Subject: Manual tile cutter for our own-label range

Hello,

We sell tools to people who tile their own kitchen or bathroom, and to small builders who need a cheap cutter in the van. We want a hand-operated tile cutter that scores the glaze and then breaks the tile along the score. We expect to sell 50,000 a year. It will retail at about €30, so it has to leave your factory at €11 or less.

It must cut the glazed ceramic tile we stock, up to 400 mm long and 5 to 12 mm thick. The user should need no more than about 40 N of hand force to score and 150 N to break. The cut should be square to the edge within 1 mm over 400 mm.

The cutter is used loose on a bench or floor, among wet tile dust, and is often put away damp. It should last 2,000 cuts with nothing replaced but the scoring wheel. The wheel must be the common carbide spare, 15 mm across, 1.5 mm thick, with a 6 mm bore. The user must be able to change it with ordinary hand tools.

Assembled and ready to use, it has to fit a carton with 620 x 170 x 180 mm inside. It may weigh up to 3.2 kg, so that it can be carried upstairs in one hand along with the tile.

People will push hard and carelessly. Fingers wrapped round the handle must never be caught against the frame: keep the 25 mm that ISO 13854 gives for a finger. A full 150 N push at the wrong moment must not bend anything for good.

Please tell us what you would build, and where you see risks.

Regards,
Purchasing, hand tools

## Design

**What the tile asks of the frame**

Scoring needs a hard wheel that follows a straight line under steady pressure. Breaking needs a line of support under the score and a push on each side of it. Both forces press down on the tile and pull up on whatever guides the tool, so the bed and the guide must form a closed frame.

The 3.2 kg limit and the €11 cost rule out heavy sections and bought linear bearings. The carton wants a lever that lies down over the bed when it is not in use.

**Two tubes above a pressed bed**

One guide bar would be the simplest. A solid 16 mm bar is as stiff as the two tubes chosen here and weighs the same, about 0.85 kg. But a carriage on one round bar can roll, and the wheel axle hangs 36.5 mm below the guide, so it would swing off the line. Two rails 40 mm apart stop the roll, and the lever works between them.

The rails are C45 tube, 13.88 mm outside and 8 mm inside, with 524 mm between the supports. Together they give 48 x 206,000 x 2 x 1,621 / 524³ = 223 N/mm at mid-span. Solid rails would be only 12% stiffer and add 0.43 kg, which takes the cutter from 2.88 to 3.31 kg, over the limit.

The bed could be a flat steel plate. To be as stiff as the two rails it would have to be 6.4 mm thick, and it would weigh 4.1 kg alone. A tray pressed from 2 mm S355 sheet, 15 mm deep, gets its stiffness from its skirt. The breaking ridge, two shallow grooves and the tile stop come out of the same sheet. The ridge stands 3 mm above the deck, level with a 3 mm foam pad on each side.

**One lever, two leverages**

A separate breaking lever would mean a second pivot and handle to pay for, so one lever does both jobs. The wheel axle lies 14.6 mm from the pivot, measured along the bed with the lever at rest, the breaker foot's hinge 40.4 mm and the knob 273 mm. At the lever's lowest position the ratio from knob to wheel is 20.6:1, so 40 N can put 826 N on the wheel. From knob to foot it is 273 / 40.4 = 6.8:1, so 150 N gives 1,014 N.

The foot is hinged. The lever stands 7 degrees above rest when the foot lies on 5 mm tile, and 17 degrees on 12 mm. A fixed sole 15 mm long would therefore tilt 10 degrees between the two and press on one edge.

The rod is 11 mm C45 bar. At the mouth of its socket 150 N x 241 mm / 131 mm³ = 277 MPa, against a yield of 500 MPa. At rest the rod lies 11.5 degrees above the bed, and the top of the knob is 157 mm above the bench.

**Stopping a careless push**

At the rest angle, 150 N at mid-stroke would put about 2,800 N on the wheel and 750 MPa into the rails. They would stay bent. So a tail on the lever head comes up flat under a roof in the carriage, 3 degrees below rest. From there a harder push goes into the carriage.

The same stop protects the fingers. It leaves 35 mm between the knob and the nearest part of the frame, the rail sockets of the left support. It also holds the wheel 3.2 mm above the pads, clear of the ridge.

Upward, a haunch on the head meets the front of the same roof 36 degrees above rest. The wheel then clears a 12 mm tile by 4.7 mm.

**Breaking beside the support**

At mid-span the 864 N reaction at the pivot would bow the rails by 3.9 mm before the tile felt the full push. At the end of the stroke the carriage stands against the right support and the rails hardly bend, so the tile is broken there. The stop is split, with about 20 mm between its halves, because the wheel runs off the tile and hangs lower than the stop's top. Its face leans 10 degrees, and a tile cannot climb it at any friction above 0.18.

**Keeping the wheel on the line**

The carriage has two rings on each rail, 54 mm over their ends. Its reamed aluminium bores run straight on the oiled, chromed rails, with 0.10 mm of play. Ball bearings or bushes would run longer, but 2,000 cuts are only about 1.7 km of sliding, and the price has no room for them.

Each support has two tenons that stand in holes in the base, with 0.2 mm of play each side. They set the rails parallel to the ridge without a jig, and take the carriage's blows along the rails. The wheel's fork is slit to 1.65 mm for the 1.5 mm spare.

**Processes for 50,000 a year**

- **Base:** blanked from coil, drawn and embossed. The stop is restruck to square it, then the holes are pierced and the base powder coated. This needs one thickness, leaning walls and generous radii.
- **Supports, carriage, lever head, foot:** die cast in A380 with draft. Only bores, seats and running faces are machined.
- **Rails:** stock 14 x 3 tube, sawn, ground and chromed. The grinding sets both the sliding fit and the press fit.
- **Rod and knob:** turned, knurled and chromed bar, to be laser-marked; pressed phenolic, drilled and tapped.
- **Pads:** cut from self-adhesive foam rubber on a steel-rule die.

The wheel, the rubber feet, three shoulder screws, and all bolts, nuts and washers are bought. The lock nuts seat on the screws' shoulders, which are 0.2 mm longer than the forks and lugs are wide, so tightening cannot pinch a pivot.

**Order of assembly**

1. Stick the pads to the base, and the rubber feet under its deck.
2. Press the rod into the head, then fit wheel, foot, axles and nuts.
3. Slide the head into the carriage, tail first, and fit the pivot bolt and nut.
4. Put washer and bolt in the right support, press in the rails, slide on the carriage and press on the left support.
5. Lower this frame into the base, drop in the left washer and bolt, and fit washers and nuts from below.
6. Screw on the knob and oil the rails.

**Against the brief**

- **Tile 400 mm long, 5 to 12 mm thick:** met. The wheel reaches 416 mm from the stop. Thick tile must be broken at the very end of the stroke; for 12 mm that means the last 4.4 mm. On 5 mm tile at mid-stroke the lever meets its stop at an estimated 190 N on the wheel, and a harder push adds little.
- **40 N to score:** missed on 12 mm tile. The forward push tends to lift the lever. The estimate for 12 mm tile is 43 N on the knob for 150 N on the wheel. That is over 40 N, so the rod must be longer. By how much has to be worked out, since a longer rod also puts more of a 150 N push into the rails, and then tested.
- **150 N to break:** to be tested. Leverage falls where it is needed most: on 12 mm tile a push straight down gives 865 N at the foot.
- **Square within 1 mm:** to be tested. Tenon play accounts for 0.3 mm over 400 mm; the pressed stop adds its own error.
- **Carton:** met, at 558 x 148 x 157 mm. The longer rod must fit in the 23 mm left in height.
- **Mass:** met, at 2.88 kg.
- **Finger gap:** met at the knob. The 35 mm falls to about 28 mm as the rod and rails bend and the bores take up their play under 150 N. Near the head, the rod itself comes closer than 25 mm to the frame. Over the left support's sockets it does so within 134 mm of the pivot, or about 160 mm when bent. The knob's centre is 285 mm out along the rod, and 285 - 160 = 125 mm is more than a hand on the knob, about 110 mm wide, can cover. A hand laid on the rod near the head could still be pinched, so the rod must be raised or guarded there. Black hatching and a crushed-hand sign, from the head to 160 mm from the pivot, will only warn, and aren't in the model yet.
- **No lasting bend at 150 N:** to be tested. With the lever on its stop, the estimate for the rails on 12 mm tile is 250 MPa, or 375 MPa if a long tile stiffens the base. The ridge may yield slightly at its surface. That too would be lasting, so the contact stress has to be worked out, and the crest made broader than its 5 mm radius if it yields.
- **Standard wheel, ordinary tools:** met, with a 3 mm hex key and an 8 mm spanner.
- **2,000 cuts, damp and dust:** to be tested. The bare bores are the place to watch.
- **€11:** not costed. The pressed base, plain bores, stock tube and standard screws serve it.

Two weak spots remain in use. Nothing holds the foot up, so on thin tile a finger must flip it back before scoring. That finger is beside the wheel and under the lever, so the foot needs a catch worked from the top of the lever head. On its bare steel rim the base could slip on a wet bench, and the free hand that steadies it could end up under the lever. So it stands on four rubber feet, 20 mm across, which hold the rim 3 mm off the bench. Their grip must be tested in wet tile dust before release.

**Open points**

The model below has none of these changes:

- **Foot catch:** without it, keeping fingers out from under the lever is missed, so release waits for it. How it holds the foot clear of thin tile, lets it fall for the break and still passes between the rails has to be worked out.
- **Rod length:** the scoring push depends on it, so release waits for it too.
- **Rod near the head:** the 25 mm for a finger is missed there until the rod is raised or guarded, which must also fit the carton. The cutter can't be released before that.

design.py (build123d, millimetres) builds the pieces and their assembly, and ends with product, the parts list, where each made piece names the folder of its shop programs. Its other words: bodies: what moves as one, the first standing still; joins: how the copies of a body hold; joints: a tree, each at 0 in the pose drawn; after: joints that move first; holds_by: the pair that keeps a setting, or hand, or load; stops: copies that meet at the end of a range; order: each copy with the way it comes from, and how far; show: about six seconds of the product at work; yearly: how many are made in a year; spec: the ratings, loads, sizes and flows of such a product.

FILE: design.py
"""Manual twin-rail tile cutter for ceramic tile up to 400 mm long and 5 to 12 mm thick."""

from collections import namedtuple
from math import cos, degrees, radians, sin, tan

from build123d import *


# Base: a drawn tray with the breaking ridge, two stiffening grooves and the tile stop pressed in
BASE_L, BASE_W, BASE_CORNER, BASE_H = 558, 148, 24, 15
SHEET = 2
RIM, SKIRT_LEAN, EDGE_R = 3.5, 10, 4.5
CREST_R, ROOT_R = 5, 3
RIDGE_H, RIDGE_X = 3, (-232, 208)
GROOVE_Y, GROOVE_DEPTH, GROOVE_R = 35, 1.5, 12
GROOVE_X = (-233, 180)
STOP_X, STOP_W, STOP_H, STOP_LEAN, STOP_GAP, STOP_CORNER = 216, 24, 8, 10, 20, 8  # too steep for a tile to climb

# Pads: level with the ridge
PAD_L, PAD_W, PAD_T, PAD_CORNER = 410, 44, RIDGE_H, 0.5
PAD_X, PAD_Y = -3.5, 29.5

# Rubber feet: stuck under the corners of the deck, they reach 3 below the rim
RUBBER_D, RUBBER_H = 20, 16
RUBBER_X, RUBBER_Y = 250, 48

# Rails: stock 14 x 3 tube, ground to slide in 14 H7 bores; the chrome takes 0.02 of the play. Their ends are pressed into the supports
BORE, RAIL_PITCH, RAIL_H = 14, 40, 51
RAIL_WALL, RAIL_PLAY, RAIL_GRIP, RAIL_CHAMFER = 3, 0.12, 0.03, 0.4

# Die castings
WALL, DRAFT, CORE_DRAFT = 3, 1.5, 3

# Supports
SUPPORT_X, SUPPORT_W, SUPPORT_TOE, SUPPORT_BACK = 262, 43, 17, 8.5
TOE_H, GUSSET_H, GUSSET_T = 5, 40, 2.5
SOCKET_D, SOCKET_L, BRIDGE_UP = 19.5, 10, 4
SEAT_W, SEAT_H, BOLT_IN = 16, 6, 6
SOCKET_DEPTH, SOCKET_STOCK, SOCKET_MOUTH, SOCKET_TAPER = 7.5, 0.3, 14.3, 4  # the wide mouth leads the rail in, and lets it bow without prying
TENON, TENON_PITCH, TENON_PLAY, TENON_END_PLAY, MORTISE_R = 6, 30, 0.2, 0.4, 1  # two tenons under the sole stand in holes in the base
BOLT_HOLE = 6.6  # ISO 273 clearance for M6

# Carriage
RING_D, RING_L, RING_PITCH = 20, 9, 45
PIVOT_DROP, LUG_R = 15, 7.5
FRAME_W, FRAME_GAP, NECK_L, NECK_DROP, ROOF_DROP = 22, 11, 6.5, 9, 1
SIDE_PLAY, FACING_DROP, FACING_W, SAW_D = 0.1, 28, 3, 40  # lugs faced with a disc cutter

# Scoring wheel: the standard 15 x 6 x 1.5 carbide spare
WHEEL_D = 15
WHEEL_BORE, WHEEL_T, WHEEL_EDGE = 6, 1.5, 120
WHEEL_PLAY = 0.15  # in its fork, so that the thickest spare still spins

# Lever head: (x, y) from the pivot, with the rod along -x
LEVER_ANGLE = 11.5
HEAD_FRONT, HEAD_BACK, HEAD_BOTTOM = -44, -17, -22
ROD_UP, BOSS_D, FORK_R = 30.5, 18, 6
WHEEL_AT, FOOT_AT = (-10, -24), (-38, -16)
EYE_R, HAUNCH_UP, HUB_D, HUB_L, HUB_STOCK, HEAD_WEB = 7.5, 18, 13.5, 12.5, 0.4, 5.5
TAIL_L, TAIL_LAND, TAIL_TIP, TAIL_RELIEF, TAIL_CORE_AT, TAIL_CORE_D = 25, 7, 4, 2, (8, 7), 5
WHEEL_SLOT, SAW_AT = WHEEL_T + WHEEL_PLAY, (-5, -34.5)
FOOT_SLOT, FOOT_SLOT_SIDE = 5.5, [(-45, -6), (-45, -23), (-24, -23), (-29, -16), (-29, -7)]
POCKET = [(-41, 18), (-41, -3), (-26, -3), (-26, -14), (-23, -18), (-11, -12), (-9, -6), (-9, 3), (-22, 12), (-22, 18)]

# Breaker foot: it presses at the end of the stroke, when the wheel has run off the tile into the gap of the stop
FOOT_L, FOOT_SPAN, TIP_H, WING_H, TONGUE_UP = 15, 54, 5, 12, 6
TONGUE_T, FOOT_VEE, TIP_W, FOOT_HOLE = 4, 4, 5, 7.2

# Standard shoulder screws. Their threads are undercut, so each lock nut seats on the steel shoulder, at 3 Nm, and squeezes no fork
ShoulderScrew = namedtuple("ShoulderScrew", "d shoulder thread pitch thread_l head_d head_h drive")
AXLE = ShoulderScrew(WHEEL_BORE, 10, 5, 0.8, 9.5, 10, 4.5, 3)  # ISO 7379, hardened and ground
FOOT_AXLE = ShoulderScrew(7, 10, 5, 0.8, 7, 11, 2.7, 1.2)  # DIN 923, short enough to rise between the rails
PIVOT_BOLT = ShoulderScrew(8, 20, 6, 1, 9, 13, 3.1, 1.6)  # DIN 923
BOLT_PLAY, END_PLAY = 0.03, 0.2

# Rod and knob: the rod's knurled tip is pressed into a deep socket, which takes the bending; the knob is screwed on
ROD_D, KNOB_X, KNOB_D, KNOB_NECK_D, KNOB_NECK = 11, -285, 32, 20, 22
ROD_SOCKET, MOUTH_L, KNURL_L, KNURL_HOLE, KNURL_GRIP = 24, 15, 10, 10, 0.05  # the knurl's crests add 0.3 to the grip
ROD_PLAY, ROD_CHAMFER, ROD_THREAD, ROD_PITCH, RELIEF_D, RELIEF_L = 0.04, 0.8, 8, 1.25, 6.2, 2.5
KNOB_MOUTH, KNOB_RECESS, KNOB_STUD, KNOB_TAPPED, KNOB_DEPTH = 11.6, 5, 20, 27, 29

# By thread size: across flats, and heights of a bolt's head, a lock nut's hexagon and the whole nut
HEX = {5: (8, 3.5, 3.5, 5.1), 6: (10, 4, 5.2, 7)}
FLANGE_D, FLANGE_T = 11.8, 1.1  # ISO 7044 M5
WASHER_BORE, WASHER_D, WASHER_T = 6.4, 12, 1.6  # ISO 7089 M6

# Travel in degrees. The lever's lower stop leaves 38 mm for the fingers between knob and rails, and limits the bow of the rails
LIFT = (-3, 36)
SWING, FOOT_FREE = (-22, 83.5), 10  # the higher the lever, the sooner the wings meet the rails

# Ratings: the longest cut, and the most newtons that the brief allows on the knob to score and to snap; scoring 12 mm tile is estimated to take 43
CUT_L, SCORE_FORCE, SNAP_FORCE = 400, 40, 150

DECK_Z = RUBBER_H + SHEET  # above the bench
RAIL_Z = DECK_Z + RAIL_H
RAIL_D, RAIL_L = BORE - RAIL_PLAY, 2 * (SUPPORT_X + SOCKET_DEPTH)
SOCKET_BORE = RAIL_D - RAIL_GRIP
RAILS_Y = (-RAIL_PITCH / 2, RAIL_PITCH / 2)
BOLT_X = SUPPORT_X - BOLT_IN
MORTISE_L, MORTISE_W = TENON + TENON_END_PLAY + MORTISE_R, TENON + 2 * TENON_PLAY
MORTISE_X = SUPPORT_X - SUPPORT_TOE - MORTISE_R + MORTISE_L / 2
HEAD_T, LUGS_W, LUGS_GAP = AXLE.shoulder - END_PLAY, PIVOT_BOLT.shoulder - END_PLAY, HUB_L + SIDE_PLAY
LOWEST, HIGHEST = (LEVER_ANGLE + lift for lift in LIFT)
ROOF_X = Vector(HEAD_BACK, HAUNCH_UP).rotate(Axis.Z, -HIGHEST).X
PIVOT = Vector(SUPPORT_X - (RING_PITCH + RING_L) / 2, 0, RAIL_Z - PIVOT_DROP)
LEVER = Location(PIVOT, (90, 0, -LEVER_ANGLE))
WHEEL = (LEVER * Pos(WHEEL_AT)).position
HINGE = (LEVER * Pos(FOOT_AT)).position
FOOT_DROP = HINGE.Z - DECK_Z - PAD_T
ROD_L = HEAD_FRONT - KNOB_X - KNOB_NECK + ROD_SOCKET + KNOB_RECESS
ROD_WAY = (-cos(radians(LEVER_ANGLE)), 0, sin(radians(LEVER_ANGLE)))
STROKE = HINGE.X - FOOT_L / 2 + SUPPORT_X - SUPPORT_TOE
SCORE_L = WHEEL.X - (STOP_X - STOP_W / 2 - CUT_L)  # from the near edge of the longest tile
LEVER_RATIO = (PIVOT - (LEVER * Pos(KNOB_X, ROD_UP)).position).X / (PIVOT - HINGE).X  # knob to foot, about 7
WHEEL_FORCE = SCORE_FORCE * Vector(KNOB_X, ROD_UP).rotate(Axis.Z, -LOWEST).X / Vector(WHEEL_AT).rotate(Axis.Z, -LOWEST).X  # the most that scoring puts on the wheel, about 830
BELOW, ABOVE = (Align.CENTER, Align.CENTER, Align.MAX), (Align.CENTER, Align.CENTER, Align.MIN)


def level(edges, z):
    """The edges that lie flat at height z."""
    return edges.filter_by(lambda e: all(abs((e @ t).Z - z) < 1e-4 for t in (0, 0.5, 1)))


def bead(ends, y, z, radius):
    """A round-ended bar along x: the shape of the ridge and of a groove."""
    with BuildPart() as bar:
        with BuildSketch(Plane(origin=(sum(ends) / 2, y, z))):
            SlotCenterToCenter(ends[1] - ends[0], 2 * radius)
            split(bisect_by=Plane.XZ)
        revolve(axis=Axis((0, y, z), (1, 0, 0)))
    return bar.part


def base_form(inset, margin=20):
    """All that lies under the base's top face (inset 0) or under its underside (inset SHEET), before the rim is trimmed."""
    deck, rim = BASE_H - inset, SHEET - inset
    stop_in, skirt_in = (inset * tan(radians(45 - lean / 2)) for lean in (STOP_LEAN, SKIRT_LEAN))
    with BuildPart() as form:
        Box(BASE_L, 2 * BASE_W, deck, align=ABOVE)
        # Tile stop, in two halves: the wheel runs out between them
        with BuildSketch(Plane.XY.offset(deck)):
            half = BASE_W / 2 + STOP_CORNER
            with Locations((STOP_X, 0)), GridLocations(0, half + STOP_GAP, 1, 2):
                RectangleRounded(STOP_W - 2 * stop_in, half - 2 * stop_in, STOP_CORNER - stop_in)
        extrude(amount=STOP_H, taper=STOP_LEAN)
        fillet(level(form.edges(Select.LAST), deck), ROOT_R + inset)
        fillet(level(form.edges(), deck + STOP_H), CREST_R - inset)
        # Skirt
        with BuildSketch(Plane.XY.offset(rim)):
            RectangleRounded(BASE_L, BASE_W, BASE_CORNER)
            offset(amount=-RIM - skirt_in)
        extrude(amount=BASE_H + STOP_H, taper=SKIRT_LEAN, mode=Mode.INTERSECT)
        foot = level(form.edges(), rim)
        skirt = Shell([f for f in form.faces() if f.center().Z > rim + 1 and set(f.edges()) & set(foot)])
        fillet([e for e in skirt.edges() if e.bounding_box().min.Z > rim + 1], EDGE_R - inset)
        # Rim
        with Locations((0, 0, rim)):
            Box(BASE_L + 2 * margin, BASE_W + 2 * margin, margin - inset, align=BELOW)
        fillet(level(form.edges(), rim).filter_by(lambda e: skirt.distance_to(e) < 0.1), ROOT_R + inset)
        # Breaking ridge and stiffening grooves
        add(bead(RIDGE_X, 0, BASE_H + RIDGE_H - CREST_R, CREST_R - inset))
        fillet(level(form.edges(Select.LAST), deck), ROOT_R + inset)
        add([bead(GROOVE_X, y, BASE_H - GROOVE_DEPTH + GROOVE_R, GROOVE_R + inset) for y in (-GROOVE_Y, GROOVE_Y)], mode=Mode.SUBTRACT)
        fillet(level(form.edges(Select.LAST), deck), CREST_R - inset)
    return form.part


def make_base():
    with BuildPart() as base:
        with BuildSketch(Plane.XY.offset(-SHEET)):
            RectangleRounded(BASE_L, BASE_W, BASE_CORNER)
            with GridLocations(2 * BOLT_X, 0, 2, 1):
                Circle(BOLT_HOLE / 2, mode=Mode.SUBTRACT)
            with GridLocations(2 * MORTISE_X, TENON_PITCH, 2, 2):
                RectangleRounded(MORTISE_L, MORTISE_W, MORTISE_R, mode=Mode.SUBTRACT)
        extrude(amount=2 * BASE_H)
        add(base_form(0), mode=Mode.INTERSECT)
        add(base_form(SHEET), mode=Mode.SUBTRACT)
    return base.part


def make_pad():
    with BuildPart() as pad:
        with BuildSketch():
            RectangleRounded(PAD_L, PAD_W, PAD_CORNER)
        extrude(amount=PAD_T)
    return pad.part


def make_rubber_foot():
    """Origin on the face that is stuck to the deck."""
    with BuildPart() as rubber:
        Cylinder(RUBBER_D / 2, RUBBER_H, align=BELOW)
    return rubber.part


def make_rail():
    with BuildPart() as rail:
        with BuildSketch(Plane.YZ):
            Circle(RAIL_D / 2)
            Circle(BORE / 2 - RAIL_WALL, mode=Mode.SUBTRACT)
        extrude(amount=RAIL_L / 2, both=True)
        chamfer(rail.edges().filter_by(GeomType.CIRCLE).group_by(SortBy.RADIUS)[-1], RAIL_CHAMFER)
    return rail.part


def make_support(machined=True):
    """Origin on the sole, under the mouths of the sockets; the gussets point to -x."""
    top, depth = RAIL_H + BRIDGE_UP, SUPPORT_TOE + SUPPORT_BACK
    sockets = [(y, RAIL_H) for y in RAILS_Y]
    lean = tan(radians(CORE_DRAFT))
    with BuildPart() as support:
        with BuildSketch(), Locations((depth / 2 - SUPPORT_TOE, 0)):
            plan = Trapezoid(SUPPORT_W, depth, 90 - DRAFT, rotation=-90)
            fillet(plan.vertices().group_by(Axis.X)[-1], 1.5)
        extrude(amount=top)
        with BuildSketch(Plane.XZ) as side:
            Polygon((-SUPPORT_TOE, 0), (SUPPORT_BACK, 0), (SUPPORT_BACK, top - SUPPORT_BACK * lean), (0, top), (0, GUSSET_H), (-SUPPORT_TOE, TOE_H), align=None)
            fillet(side.vertices().sort_by_distance((SUPPORT_BACK, top))[0], 2)
        extrude(amount=SUPPORT_W, both=True, mode=Mode.INTERSECT)
        # Hollow between the gussets
        with BuildSketch(Plane.YZ.offset(-SUPPORT_TOE)) as hollow:
            with Locations((0, GUSSET_T)):
                Rectangle(SUPPORT_W - 2 * GUSSET_T, top - 2 * GUSSET_T, align=(Align.CENTER, Align.MIN))
            with Locations(sockets):
                Circle(SOCKET_D / 2 - SUPPORT_TOE * lean, mode=Mode.SUBTRACT)
            fillet(hollow.vertices(), 2.5)
        extrude(amount=depth - WALL, taper=CORE_DRAFT, mode=Mode.SUBTRACT)
        fillet(support.edges(Select.LAST).group_by(Axis.X)[-1], 1)
        # Bolt seat
        with BuildSketch(), Locations(((depth - WALL / 2) / 2 - SUPPORT_TOE, 0)):
            Trapezoid(SEAT_W, depth - WALL / 2, 90 - CORE_DRAFT, rotation=90)
        seat = extrude(amount=SEAT_H, mode=Mode.PRIVATE)
        add(seat.fillet(1.2, level(seat.edges(), SEAT_H).group_by(SortBy.LENGTH)[-1]))
        fillet(support.edges(Select.NEW).filter_by(lambda edge: edge.is_interior), 0.8)
        # Rail sockets
        with BuildSketch(Plane.YZ), Locations(sockets):
            Circle(SOCKET_D / 2)
        extrude(amount=SOCKET_L, taper=CORE_DRAFT)
        fillet(support.edges(Select.NEW).filter_by(lambda edge: edge.is_interior), 0.6)
        fillet(support.edges().group_by(Axis.X)[-1], 0.8)
        # Cored with a taper; boring leaves a short seat at the bottom
        with BuildSketch(Plane.YZ), Locations(sockets):
            Circle(SOCKET_MOUTH / 2)
        extrude(amount=SOCKET_DEPTH - SOCKET_STOCK, taper=SOCKET_TAPER, mode=Mode.SUBTRACT)
        fillet(support.edges(Select.LAST).group_by(Axis.X)[-1], 1)
        # Tenons
        with BuildSketch() as tenons:
            with Locations((TENON / 2 - SUPPORT_TOE, 0)), GridLocations(0, TENON_PITCH, 1, 2):
                Trapezoid(TENON, TENON, 90 - DRAFT, rotation=-90)
            fillet(tenons.vertices().group_by(Axis.X)[-1], MORTISE_R)
        extrude(amount=-SHEET)
        if machined:
            with BuildSketch(Plane.YZ), Locations(sockets):
                Circle(SOCKET_BORE / 2)
            extrude(amount=SOCKET_DEPTH, mode=Mode.SUBTRACT)
            with Locations((-BOLT_IN, 0, SEAT_H)):
                Hole(BOLT_HOLE / 2, SEAT_H)
    return support.part


def make_carriage(machined=True):
    """Origin midway between the four rings."""
    end, depth = (RING_PITCH + NECK_L) / 2, PIVOT_DROP + LUG_R + 1
    with BuildPart() as ring:
        with BuildSketch() as section:
            Polygon((-RING_L / 2, 0), (RING_L / 2, 0), (RING_L / 2, BORE / 2), (RING_L / 2 - 0.2, RING_D / 2), (0.2 - RING_L / 2, RING_D / 2), (-RING_L / 2, BORE / 2), align=None)
            fillet(section.vertices().group_by(Axis.Y)[-1], 0.8)
        revolve(axis=Axis.X)
    with BuildPart() as carriage:
        # Two cheeks with a neck to each ring; a bridge joins their far halves
        with BuildSketch() as plan:
            Rectangle(2 * end, FRAME_W)
            with GridLocations(RING_PITCH, 0, 2, 1):
                Rectangle(NECK_L, RAIL_PITCH)
            with Locations((ROOF_X - end, 0)):
                Rectangle(2 * end, FRAME_GAP, mode=Mode.SUBTRACT)
            corners = plan.vertices().sort_by_distance((ROOF_X, 0))
            fillet(corners[2:], 2)
            fillet(corners[:2], 1)
        extrude(amount=depth)
        draft(carriage.faces().group_by(Axis.Z)[1], Plane.XY, DRAFT)
        mirror(about=Plane.XY)
        with BuildSketch(Plane.XZ):
            with BuildLine():
                CenterArc((0, -PIVOT_DROP), LUG_R, 180, 180)
                Line((NECK_L - end, -NECK_DROP), (end - NECK_L, -NECK_DROP))
            make_hull()
            with Locations((0, BRIDGE_UP)):
                Rectangle(2 * end + 2, BRIDGE_UP + NECK_DROP, align=(Align.CENTER, Align.MAX))
        extrude(amount=RAIL_PITCH, both=True, mode=Mode.INTERSECT)
        # A tunnel for the head's tail leaves the bridge as a roof, which stops the lever both ways
        with BuildSketch(Plane.YZ) as tunnel:
            with Locations((0, -depth)):
                Trapezoid(FRAME_GAP + 2 * depth * tan(radians(DRAFT)), depth - ROOF_DROP, 90 - DRAFT, align=(Align.CENTER, Align.MIN))
            fillet(tunnel.vertices().group_by(Axis.Y)[-1], 1)
        extrude(amount=end, both=True, mode=Mode.SUBTRACT)
        with GridLocations(RING_PITCH, RAIL_PITCH, 2, 2):
            add(ring.part)
        if machined:
            with GridLocations(0, RAIL_PITCH, 1, 2):
                Cylinder(BORE / 2, 2 * RING_PITCH, rotation=(0, 90, 0), mode=Mode.SUBTRACT)
            # Pivot hole, and flat faces on both sides of each lug
            with Locations(Plane.XZ):
                with Locations((0, -PIVOT_DROP)):
                    Hole(PIVOT_BOLT.d / 2)
                with Locations((0, -FACING_DROP)):
                    Cylinder(SAW_D / 2, LUGS_GAP, mode=Mode.SUBTRACT)
                with Locations([(0, -FACING_DROP, side * (LUGS_W + FACING_W) / 2) for side in (-1, 1)]):
                    Cylinder(SAW_D / 2, FACING_W, mode=Mode.SUBTRACT)
    return carriage.part


def foot_slot():
    """The cast slot for the foot's tongue; its sloping root stops the foot short of the wheel."""
    depth = HEAD_BACK - HEAD_FRONT
    with BuildPart() as slot:
        with BuildSketch():
            Polygon(*FOOT_SLOT_SIDE, align=None)
        extrude(amount=FOOT_SLOT, both=True)
        with BuildSketch(Plane.XZ), Locations((HEAD_FRONT - 1 + depth / 2, 0)):
            Trapezoid(FOOT_SLOT, depth, 90 - DRAFT, rotation=-90)
        extrude(amount=ROD_UP, mode=Mode.INTERSECT)
        fillet(slot.edges().filter_by(lambda edge: edge.center().X > HEAD_FRONT and edge.center().Y > HEAD_BOTTOM), 0.6)
    return slot.part


def make_lever_head(machined=True):
    """Origin on the pivot; it lies on its side, with the pockets underneath."""
    top, roof = ROD_UP + BOSS_D, PIVOT_DROP - ROOF_DROP
    # The tail lies flat under the carriage's roof when the lever is lowest, the haunch against its front when it is highest
    tail = [Vector(corner).rotate(Axis.Z, LOWEST) for corner in ((0.6 * EYE_R, -0.8 * EYE_R), (TAIL_L, roof - TAIL_TIP), (TAIL_L, roof), (TAIL_L - TAIL_LAND, roof))]
    throat = Vector(ROOF_X, roof - TAIL_RELIEF).rotate(Axis.Z, HIGHEST)
    with BuildPart() as head:
        with BuildSketch() as side:
            Polygon((HEAD_FRONT, top), (HEAD_FRONT, HEAD_BOTTOM), (WHEEL_AT[0] + 1, HEAD_BOTTOM), (0, 0), *tail, throat, (HEAD_BACK, HAUNCH_UP), (HEAD_BACK, top), align=None)
            Circle(EYE_R)
            with Locations(WHEEL_AT):
                Circle(FORK_R)
            fillet(side.vertices().sort_by_distance(WHEEL_AT)[:2], 2)
            for corner, radius in (((HEAD_FRONT, HEAD_BOTTOM), 5), ((-EYE_R / 2, -EYE_R), 8), (tail[1], 2), (tail[2], 1), (throat, 5), ((HEAD_BACK, HAUNCH_UP), 10)):
                fillet(side.vertices().sort_by_distance(corner)[0], radius)
        extrude(amount=BOSS_D / 2 + 1)
        draft(head.faces().group_by(Axis.Z)[1], Plane.XY, 2)
        mirror(about=Plane.XY)
        # Flat sides, blended into the boss for the rod
        with BuildSketch(Plane.ZY) as end:
            with Locations((0, ROD_UP)):
                Rectangle(HEAD_T, 3 * ROD_UP, align=(Align.CENTER, Align.MAX))
                Circle(BOSS_D / 2)
            fillet(end.vertices().filter_by_position(Axis.Y, 0, ROD_UP - 1), 5)
        extrude(amount=-HEAD_FRONT + 1, both=True, mode=Mode.INTERSECT)
        # A hub that runs between the carriage's lugs, and two pockets that even out the walls
        with BuildSketch() as hub:
            Circle(HUB_D / 2)
        extrude(amount=-HUB_L / 2, taper=CORE_DRAFT)
        extrude(hub.sketch, HUB_L / 2 + (0 if machined else HUB_STOCK), taper=CORE_DRAFT)
        with BuildSketch(Plane.XY.offset(-HEAD_T / 2)) as pocket:
            Polygon(*POCKET, align=None)
            fillet(pocket.vertices(), 2)
            with Locations(TAIL_CORE_AT):
                Circle(TAIL_CORE_D / 2)
        extrude(amount=HEAD_T - HEAD_WEB, mode=Mode.SUBTRACT)
        draft([face for face in head.faces(Select.LAST) if abs(face.center().Z + HEAD_WEB / 2) < 0.01], Plane.XY.offset(-HEAD_T / 2), -4)
        fillet(level(head.edges(), HEAD_T / 2 - HEAD_WEB), 1)
        add(foot_slot(), mode=Mode.SUBTRACT)
        if machined:
            with Locations(Plane((HEAD_FRONT, ROD_UP, 0), z_dir=(-1, 0, 0))):
                CounterBoreHole(KNURL_HOLE / 2, ROD_D / 2, MOUTH_L, ROD_SOCKET)
            Hole(PIVOT_BOLT.d / 2)
            with Locations(WHEEL_AT):
                Hole(WHEEL_BORE / 2)
            with Locations(FOOT_AT):
                Hole(FOOT_HOLE / 2)
            with Locations(SAW_AT):
                Cylinder(SAW_D / 2, WHEEL_SLOT, mode=Mode.SUBTRACT)
    return head.part

def make_breaker_foot(machined=True):
    """Origin midway between the soles of the wing tips; the tongue points to +y."""
    tip, top = FOOT_SPAN / 2, FOOT_DROP + TONGUE_UP
    half = [(tip - TIP_W, 0), (tip, 0), (tip, TIP_H), (TONGUE_T / 2, WING_H), (TONGUE_T / 2, top)]
    with BuildPart() as foot:
        with BuildSketch() as end:
            Polygon((0, FOOT_VEE), *half, *[(-x, y) for x, y in reversed(half)], align=None)
            fillet(end.vertices().filter_by_position(Axis.Y, 0, TIP_H), 2)
            fillet(end.vertices().filter_by_position(Axis.Y, WING_H, WING_H), 3)
        extrude(amount=FOOT_L / 2)
        draft(foot.faces().group_by(Axis.Z)[1], Plane.XY, 2)
        mirror(about=Plane.XY)
        fillet(foot.edges().filter_by(Axis.X).group_by(Axis.Y)[-2], 3)
        if machined:
            with Locations(Plane.ZY), Locations((0, FOOT_DROP)):
                Hole(FOOT_HOLE / 2)
    return foot.part

def make_lever_rod():
    """Origin on the tip that seats in the head; the knob is at +z."""
    steps = [(ROD_D - ROD_PLAY, ROD_SOCKET - KNURL_L), (ROD_D, ROD_L - ROD_SOCKET), (RELIEF_D, RELIEF_L), (ROD_THREAD, KNOB_STUD - RELIEF_L)]
    with BuildPart() as rod:
        Cylinder((KNURL_HOLE + KNURL_GRIP) / 2, KNURL_L, align=ABOVE)
        for d, length in steps:
            with BuildSketch(rod.faces().sort_by(Axis.Z)[-1]):
                Circle(d / 2)
            extrude(amount=length)
        first, *_, last = rod.edges().sort_by(Axis.Z)
        chamfer([first, last], ROD_CHAMFER)
    return rod.part


def make_knob(machined=True):
    """Origin in the middle of the ball; the neck points to -z."""
    with BuildPart() as knob:
        Sphere(KNOB_D / 2)
        Cone(KNOB_NECK_D / 2 - 0.2, KNOB_NECK_D / 2 + 0.4, KNOB_NECK, align=BELOW)
        Torus(KNOB_D / 2 - 0.2, 0.4)  # parting seam
        with BuildSketch(Plane.XY.offset(-KNOB_NECK)):
            Circle(KNOB_MOUTH / 2)
        extrude(amount=KNOB_RECESS, taper=2, mode=Mode.SUBTRACT)
        if machined:
            with Locations(Plane((0, 0, -KNOB_NECK), z_dir=(0, 0, -1))):
                Hole(ROD_THREAD / 2, KNOB_DEPTH)
    return knob.part


def make_scoring_wheel():
    r, bevel = WHEEL_D / 2, WHEEL_T / 2 / tan(radians(WHEEL_EDGE / 2))
    with BuildPart() as wheel:
        with BuildSketch(Plane.XZ):
            Polygon((WHEEL_BORE / 2, 0), (r, 0), (r - bevel, WHEEL_T / 2), (WHEEL_BORE / 2, WHEEL_T / 2), align=None)
            mirror(about=Plane.XZ)
        revolve()
    return wheel.part


def hexagon(flats, height):
    """A hexagon on z = 0 with its corners turned off."""
    with BuildPart() as body:
        Cylinder(flats * 0.6, height, align=ABOVE)
        chamfer(body.edges().filter_by(GeomType.CIRCLE), flats * 0.09)
        with BuildSketch():
            RegularPolygon(flats / 2, 6, major_radius=False)
        extrude(amount=height, mode=Mode.INTERSECT)
    return body.part


def make_bolt(d, length):
    with BuildPart() as bolt:
        Cylinder(d / 2, length, align=BELOW)
        chamfer(bolt.edges().sort_by(Axis.Z)[0], 0.6)
        add(hexagon(*HEX[d][:2]))
    return bolt.part


def make_lock_nut(d):
    flats, _, height, lock_height = HEX[d]
    with BuildPart() as nut:
        add(hexagon(flats, height))
        with Locations((0, 0, height)):
            Cone(0.47 * flats, 0.4 * flats, lock_height - height, align=ABOVE)
        Hole(d / 2)
    return nut.part


def make_wheel_nut():
    with BuildPart() as nut:
        Cylinder(FLANGE_D / 2, FLANGE_T, align=ABOVE)
        Hole(AXLE.thread / 2)
        with Locations((0, 0, FLANGE_T)):
            add(make_lock_nut(AXLE.thread))
    return nut.part


def make_washer():
    with BuildPart() as washer:
        Cylinder(WASHER_D / 2, WASHER_T, align=ABOVE)
        Hole(WASHER_BORE / 2)
    return washer.part


def shoulder_screw(size, slotted=True):
    with BuildPart() as screw:
        Cylinder(size.thread / 2, size.shoulder + size.thread_l, align=BELOW)
        Cylinder((size.d - BOLT_PLAY) / 2, size.shoulder, align=BELOW)
        Cylinder(size.head_d / 2, size.head_h, align=ABOVE)
        first, *_, last = screw.edges().sort_by(Axis.Z)
        chamfer([first, last], 0.6)
        with BuildSketch(Plane.XY.offset(size.head_h)):
            if slotted:
                Rectangle(2 * size.head_d, size.drive)
            else:
                RegularPolygon(size.drive / 2, 6, major_radius=False)
        extrude(amount=-size.head_h / 2, mode=Mode.SUBTRACT)
    return screw.part


def make_axle():
    return shoulder_screw(AXLE, slotted=False)


def make_foot_axle():
    return shoulder_screw(FOOT_AXLE)


def make_pivot_bolt():
    return shoulder_screw(PIVOT_BOLT)


def thread(d, pitch, start, end, male=True):
    """A piece's one thread, along its z axis."""
    return [{"male": male, "d": d, "pitch": pitch, "from": [0, 0, start], "to": [0, 0, end]}]


def bought_screw(name, size):
    return {"bought": name, "material": "steel", "finish": "zinc steel", "threads": thread(size.thread, size.pitch, -size.shoulder, -size.shoulder - size.thread_l)}


if __name__ == "__main__":
    pad, rubber_foot, rail, support, support_bolt, washer, lock_nut = make_pad(), make_rubber_foot(), make_rail(), make_support(), make_bolt(6, 20), make_washer(), make_lock_nut(6)
    NEAR, FAR, DOWN, ALONG_ROD = (90, 0, 0), (-90, 0, 0), (180, 0, 0), (0, -90, 0)
    UNDER, SEAT = DECK_Z - SHEET, DECK_Z + SEAT_H
    assembly = Compound(children=[
        Location((0, 0, DECK_Z - BASE_H)) * make_base(),  # Base-1
        *[Location((PAD_X, y, DECK_Z)) * pad for y in (-PAD_Y, PAD_Y)],  # Pad
        *[Location((x, y, UNDER)) * rubber_foot for x in (-RUBBER_X, RUBBER_X) for y in (-RUBBER_Y, RUBBER_Y)],  # Rubber foot
        Location((-SUPPORT_X, 0, DECK_Z), (0, 0, 180)) * support,  # Support-1
        Location((SUPPORT_X, 0, DECK_Z)) * support,  # Support-2
        *[Location((x, 0, SEAT + WASHER_T)) * support_bolt for x in (-BOLT_X, BOLT_X)],  # Support bolt
        *[Location((x, 0, z)) * washer for z in (SEAT, UNDER - WASHER_T) for x in (-BOLT_X, BOLT_X)],  # Washer
        *[Location((x, 0, UNDER - WASHER_T), DOWN) * lock_nut for x in (-BOLT_X, BOLT_X)],  # Lock nut
        *[Location((0, y, RAIL_Z)) * rail for y in RAILS_Y],  # Rail
        Location((PIVOT.X, 0, RAIL_Z)) * make_carriage(),  # Carriage-1
        Location(PIVOT + (0, LUGS_W / 2, 0), FAR) * make_pivot_bolt(),  # Pivot bolt-1
        Location(PIVOT - (0, LUGS_W / 2 + END_PLAY, 0), NEAR) * lock_nut,  # Lock nut-3
        LEVER * make_lever_head(),  # Lever head-1
        LEVER * Location((HEAD_FRONT + ROD_SOCKET, ROD_UP, 0), ALONG_ROD) * make_lever_rod(),  # Lever rod-1
        LEVER * Location((KNOB_X, ROD_UP, 0), ALONG_ROD) * make_knob(),  # Knob-1
        Location(WHEEL, FAR) * make_scoring_wheel(),  # Scoring wheel-1
        Location(HINGE - (0, 0, FOOT_DROP), (90, 90, 0)) * make_breaker_foot(),  # Breaker foot-1
        Location(WHEEL + (0, HEAD_T / 2, 0), FAR) * make_axle(),  # Axle-1
        Location(HINGE + (0, HEAD_T / 2, 0), FAR) * make_foot_axle(),  # Foot axle-1
        Location(WHEEL - (0, HEAD_T / 2 + END_PLAY, 0), NEAR) * make_wheel_nut(),  # Wheel nut-1
        Location(HINGE - (0, HEAD_T / 2 + END_PLAY, 0), (90, 0, 30)) * make_lock_nut(FOOT_AXLE.thread),  # Axle nut-1
    ])

product = {
    "name": "Manual tile cutter, 400 mm",
    "yearly": 50000,
    "pieces": {  # every paint is a powder coat
        "Base": {"folder": "base", "material": "structural steel S355", "finish": "#ff9408 paint"},  # cold-forming sheet S355MC
        "Pad": {"folder": "pad", "material": "foam", "finish": "black rubber"},
        "Support": {"folder": "support", "material": "aluminium A380", "finish": "black paint"},
        "Rail": {"folder": "rail", "material": "steel C45", "finish": "chrome"},  # cold-drawn tube C45E+C, yield 500 MPa
        "Carriage": {"folder": "carriage", "material": "aluminium A380", "finish": "black paint"},
        "Lever head": {"folder": "lever_head", "material": "aluminium A380", "finish": "black paint"},
        "Breaker foot": {"folder": "breaker_foot", "material": "aluminium A380", "finish": "black paint"},
        "Lever rod": {"folder": "lever_rod", "material": "steel C45", "finish": "chrome",  # bright-drawn bar C45+C, yield 500 MPa
                      "threads": thread(ROD_THREAD, ROD_PITCH, ROD_L + RELIEF_L, ROD_L + KNOB_STUD)},
        "Knob": {"folder": "knob", "material": "bakelite", "finish": "black plastic",
                 "threads": thread(ROD_THREAD, ROD_PITCH, KNOB_RECESS - KNOB_NECK, KNOB_TAPPED - KNOB_NECK, male=False)},
        "Axle": bought_screw("socket shoulder screw ISO 7379 6 x 10, M5, class 12.9", AXLE),
        "Foot axle": bought_screw("slotted shoulder screw DIN 923 M5 x 10", FOOT_AXLE),
        "Pivot bolt": bought_screw("slotted shoulder screw DIN 923 M6 x 20", PIVOT_BOLT),
        "Scoring wheel": {"bought": "tungsten carbide tile scoring wheel 15 x 6 x 1.5", "material": "tungsten carbide", "finish": "steel"},  # bare ground carbide
        "Support bolt": {"bought": "ISO4017 M6x20"},
        "Washer": {"bought": "ISO7089 M6"},
        "Rubber foot": {"bought": "self-adhesive rubber foot 20 x 16", "material": "rubber", "finish": "black rubber"},
        "Lock nut": {"bought": "ISO7040 M6"},
        "Wheel nut": {"bought": "all-metal flange lock nut ISO 7044 M5", "material": "steel", "finish": "zinc steel", "threads": thread(AXLE.thread, AXLE.pitch, 0, FLANGE_T + HEX[5][3], male=False)},
        "Axle nut": {"bought": "all-metal lock nut ISO 7042 M5", "material": "steel", "finish": "zinc steel", "threads": thread(FOOT_AXLE.thread, FOOT_AXLE.pitch, 0, HEX[5][3], male=False)},
    },
    "bodies": {
        "frame": ["Base-1"],
        "carriage": ["Carriage-1", "Pivot bolt-1", "Lock nut-3"],
        "lever": ["Lever head-1", "Lever rod-1", "Knob-1", "Axle-1", "Wheel nut-1", "Foot axle-1", "Axle nut-1"],
        "wheel": ["Scoring wheel-1"],
        "foot": ["Breaker foot-1"],
    },
    "joins": [
        *[[f"Rail-{i}", f"Support-{j}", "press"] for i in (1, 2) for j in (1, 2)],
        ["Pad-1", "Base-1", "glue"],
        ["Pad-2", "Base-1", "glue"],
        *[[f"Rubber foot-{i}", "Base-1", "glue"] for i in (1, 2, 3, 4)],
        ["Lever rod-1", "Lever head-1", "press"],  # on a straight knurl
    ],
    "joints": [
        {"name": "stroke", "type": "slide", "on": "frame", "moves": "carriage", "at": [PIVOT.X, 0, RAIL_Z], "axis": [1, 0, 0], "range": [-STROKE, 0]},
        {"name": "lift", "type": "hinge", "on": "carriage", "moves": "lever", "at": PIVOT, "axis": [0, 1, 0], "range": LIFT, "holds_by": "hand"},
        {"name": "wheel", "type": "hinge", "on": "lever", "moves": "wheel", "at": WHEEL, "axis": [0, 1, 0]},
        {"name": "swing", "type": "hinge", "on": "lever", "moves": "foot", "at": HINGE, "axis": [0, 1, 0], "range": SWING, "after": {"lift": FOOT_FREE}, "holds_by": "hand"},
    ],
    "stops": [
        {"joint": "stroke", "at": 0, "between": ["Carriage-1", "Support-2"]},
        {"joint": "stroke", "at": -STROKE, "between": ["Breaker foot-1", "Support-1"]},  # the foot gives another 8 mm as it swings to its own stop
        {"joint": "lift", "at": LIFT[0], "between": ["Lever head-1", "Carriage-1"]},  # the tail under the roof
        {"joint": "lift", "at": LIFT[1], "between": ["Lever head-1", "Carriage-1"]},  # the haunch against its front
        {"joint": "swing", "at": SWING[0], "between": ["Breaker foot-1", "Lever head-1"]},
        {"joint": "swing", "at": SWING[1], "between": ["Breaker foot-1", "Rail-1"]},
    ],
    "order": [
        {"put": ["Base-1"]},
        {"put": ["Pad-1", "Pad-2"], "from": [0, 0, 1], "travel": 20},
        {"put": ["Rubber foot-1", "Rubber foot-2", "Rubber foot-3", "Rubber foot-4"], "from": [0, 0, -1], "travel": 20},
        {"group": "head", "steps": [
            {"put": ["Lever head-1"]},
            {"put": ["Lever rod-1"], "from": ROD_WAY, "travel": 40},
            {"put": ["Scoring wheel-1"], "from": [0, 0, -1], "travel": 20},
            {"put": ["Breaker foot-1"], "from": [0, 0, -1], "travel": 30},
            {"put": ["Axle-1", "Foot axle-1"], "from": [0, 1, 0], "travel": 45},
            {"put": ["Wheel nut-1", "Axle nut-1"], "from": [0, -1, 0], "travel": 30}]},
        {"group": "slider", "steps": [
            {"put": ["Carriage-1"]},
            {"put": ["@head"], "path": [[0, 0, -6], [-60, 0, 0]]},
            {"put": ["Pivot bolt-1"], "from": [0, 1, 0], "travel": 55},
            {"put": ["Lock nut-3"], "from": [0, -1, 0], "travel": 25}]},
        {"group": "guide", "steps": [
            {"put": ["Support-2"]},
            {"put": ["Washer-2"], "from": [0, 0, 1], "travel": 80},
            {"put": ["Support bolt-2"], "from": [0, 0, 1], "travel": 80},
            {"put": ["Rail-1", "Rail-2"], "from": [-1, 0, 0], "travel": 30},
            {"put": ["@slider"], "from": [-1, 0, 0], "travel": BASE_L},
            {"put": ["Support-1"], "from": [-1, 0, 0], "travel": 40}]},
        {"put": ["@guide"], "from": [0, 0, 1], "travel": 30},
        {"put": ["Washer-1"], "from": [0, 0, 1], "travel": 80},
        {"put": ["Support bolt-1"], "from": [0, 0, 1], "travel": 80},
        {"put": ["Washer-3", "Washer-4"], "from": [0, 0, -1], "travel": 20},
        {"put": ["Lock nut-1", "Lock nut-2"], "from": [0, 0, -1], "travel": 20},
        {"put": ["Knob-1"], "from": ROD_WAY, "travel": 40},
    ],
    "show": [
        {"move": {"lift": 20, "swing": -20}, "seconds": 0.5},  # lift the lever; the foot hangs plumb
        {"move": {"stroke": -SCORE_L}, "seconds": 1.2},  # draw back to the near edge of the tile
        {"move": {"lift": LIFT[0], "swing": 48}, "seconds": 0.6},  # a finger flips the foot back as the wheel comes down; it then trails on its edge
        {"move": {"stroke": 0, "wheel": degrees(2 * SCORE_L / WHEEL_D)}, "seconds": 2, "steady": True},  # score
        {"move": {"lift": 20, "swing": -20}, "seconds": 0.7},  # the foot falls into place
        {"move": {"lift": -2, "swing": 2}, "seconds": 0.7},  # snap; the pads give
        {"move": {"lift": 0, "swing": 0}, "seconds": 0.3},
    ],
    "spec": {
        "size": [BASE_L, BASE_W, None],
        "grams": 2880,
        "work": [{"drive": "stroke", "by": "hand", "out": "stroke", "travel": CUT_L, "newtons": SCORE_FORCE}],
        "loads": [
            {"joint": "lift", "newtons": SNAP_FORCE},
            {"on": "Base-1", "newtons": SNAP_FORCE * LEVER_RATIO, "way": [0, 0, -1], "at": [HINGE.X, 0, DECK_Z + RIDGE_H]},  # the supports take most of it, not the bench
            {"on": "Base-1", "newtons": WHEEL_FORCE, "way": [0, 0, -1], "at": [0, 0, DECK_Z + RIDGE_H]},  # scoring at mid-stroke
            *[{"on": f"Rail-{i}", "newtons": (WHEEL_FORCE - SCORE_FORCE) / 2, "way": [0, 0, 1], "at": [0, y, RAIL_Z]} for i, y in enumerate(RAILS_Y, 1)],
        ],
    },
}
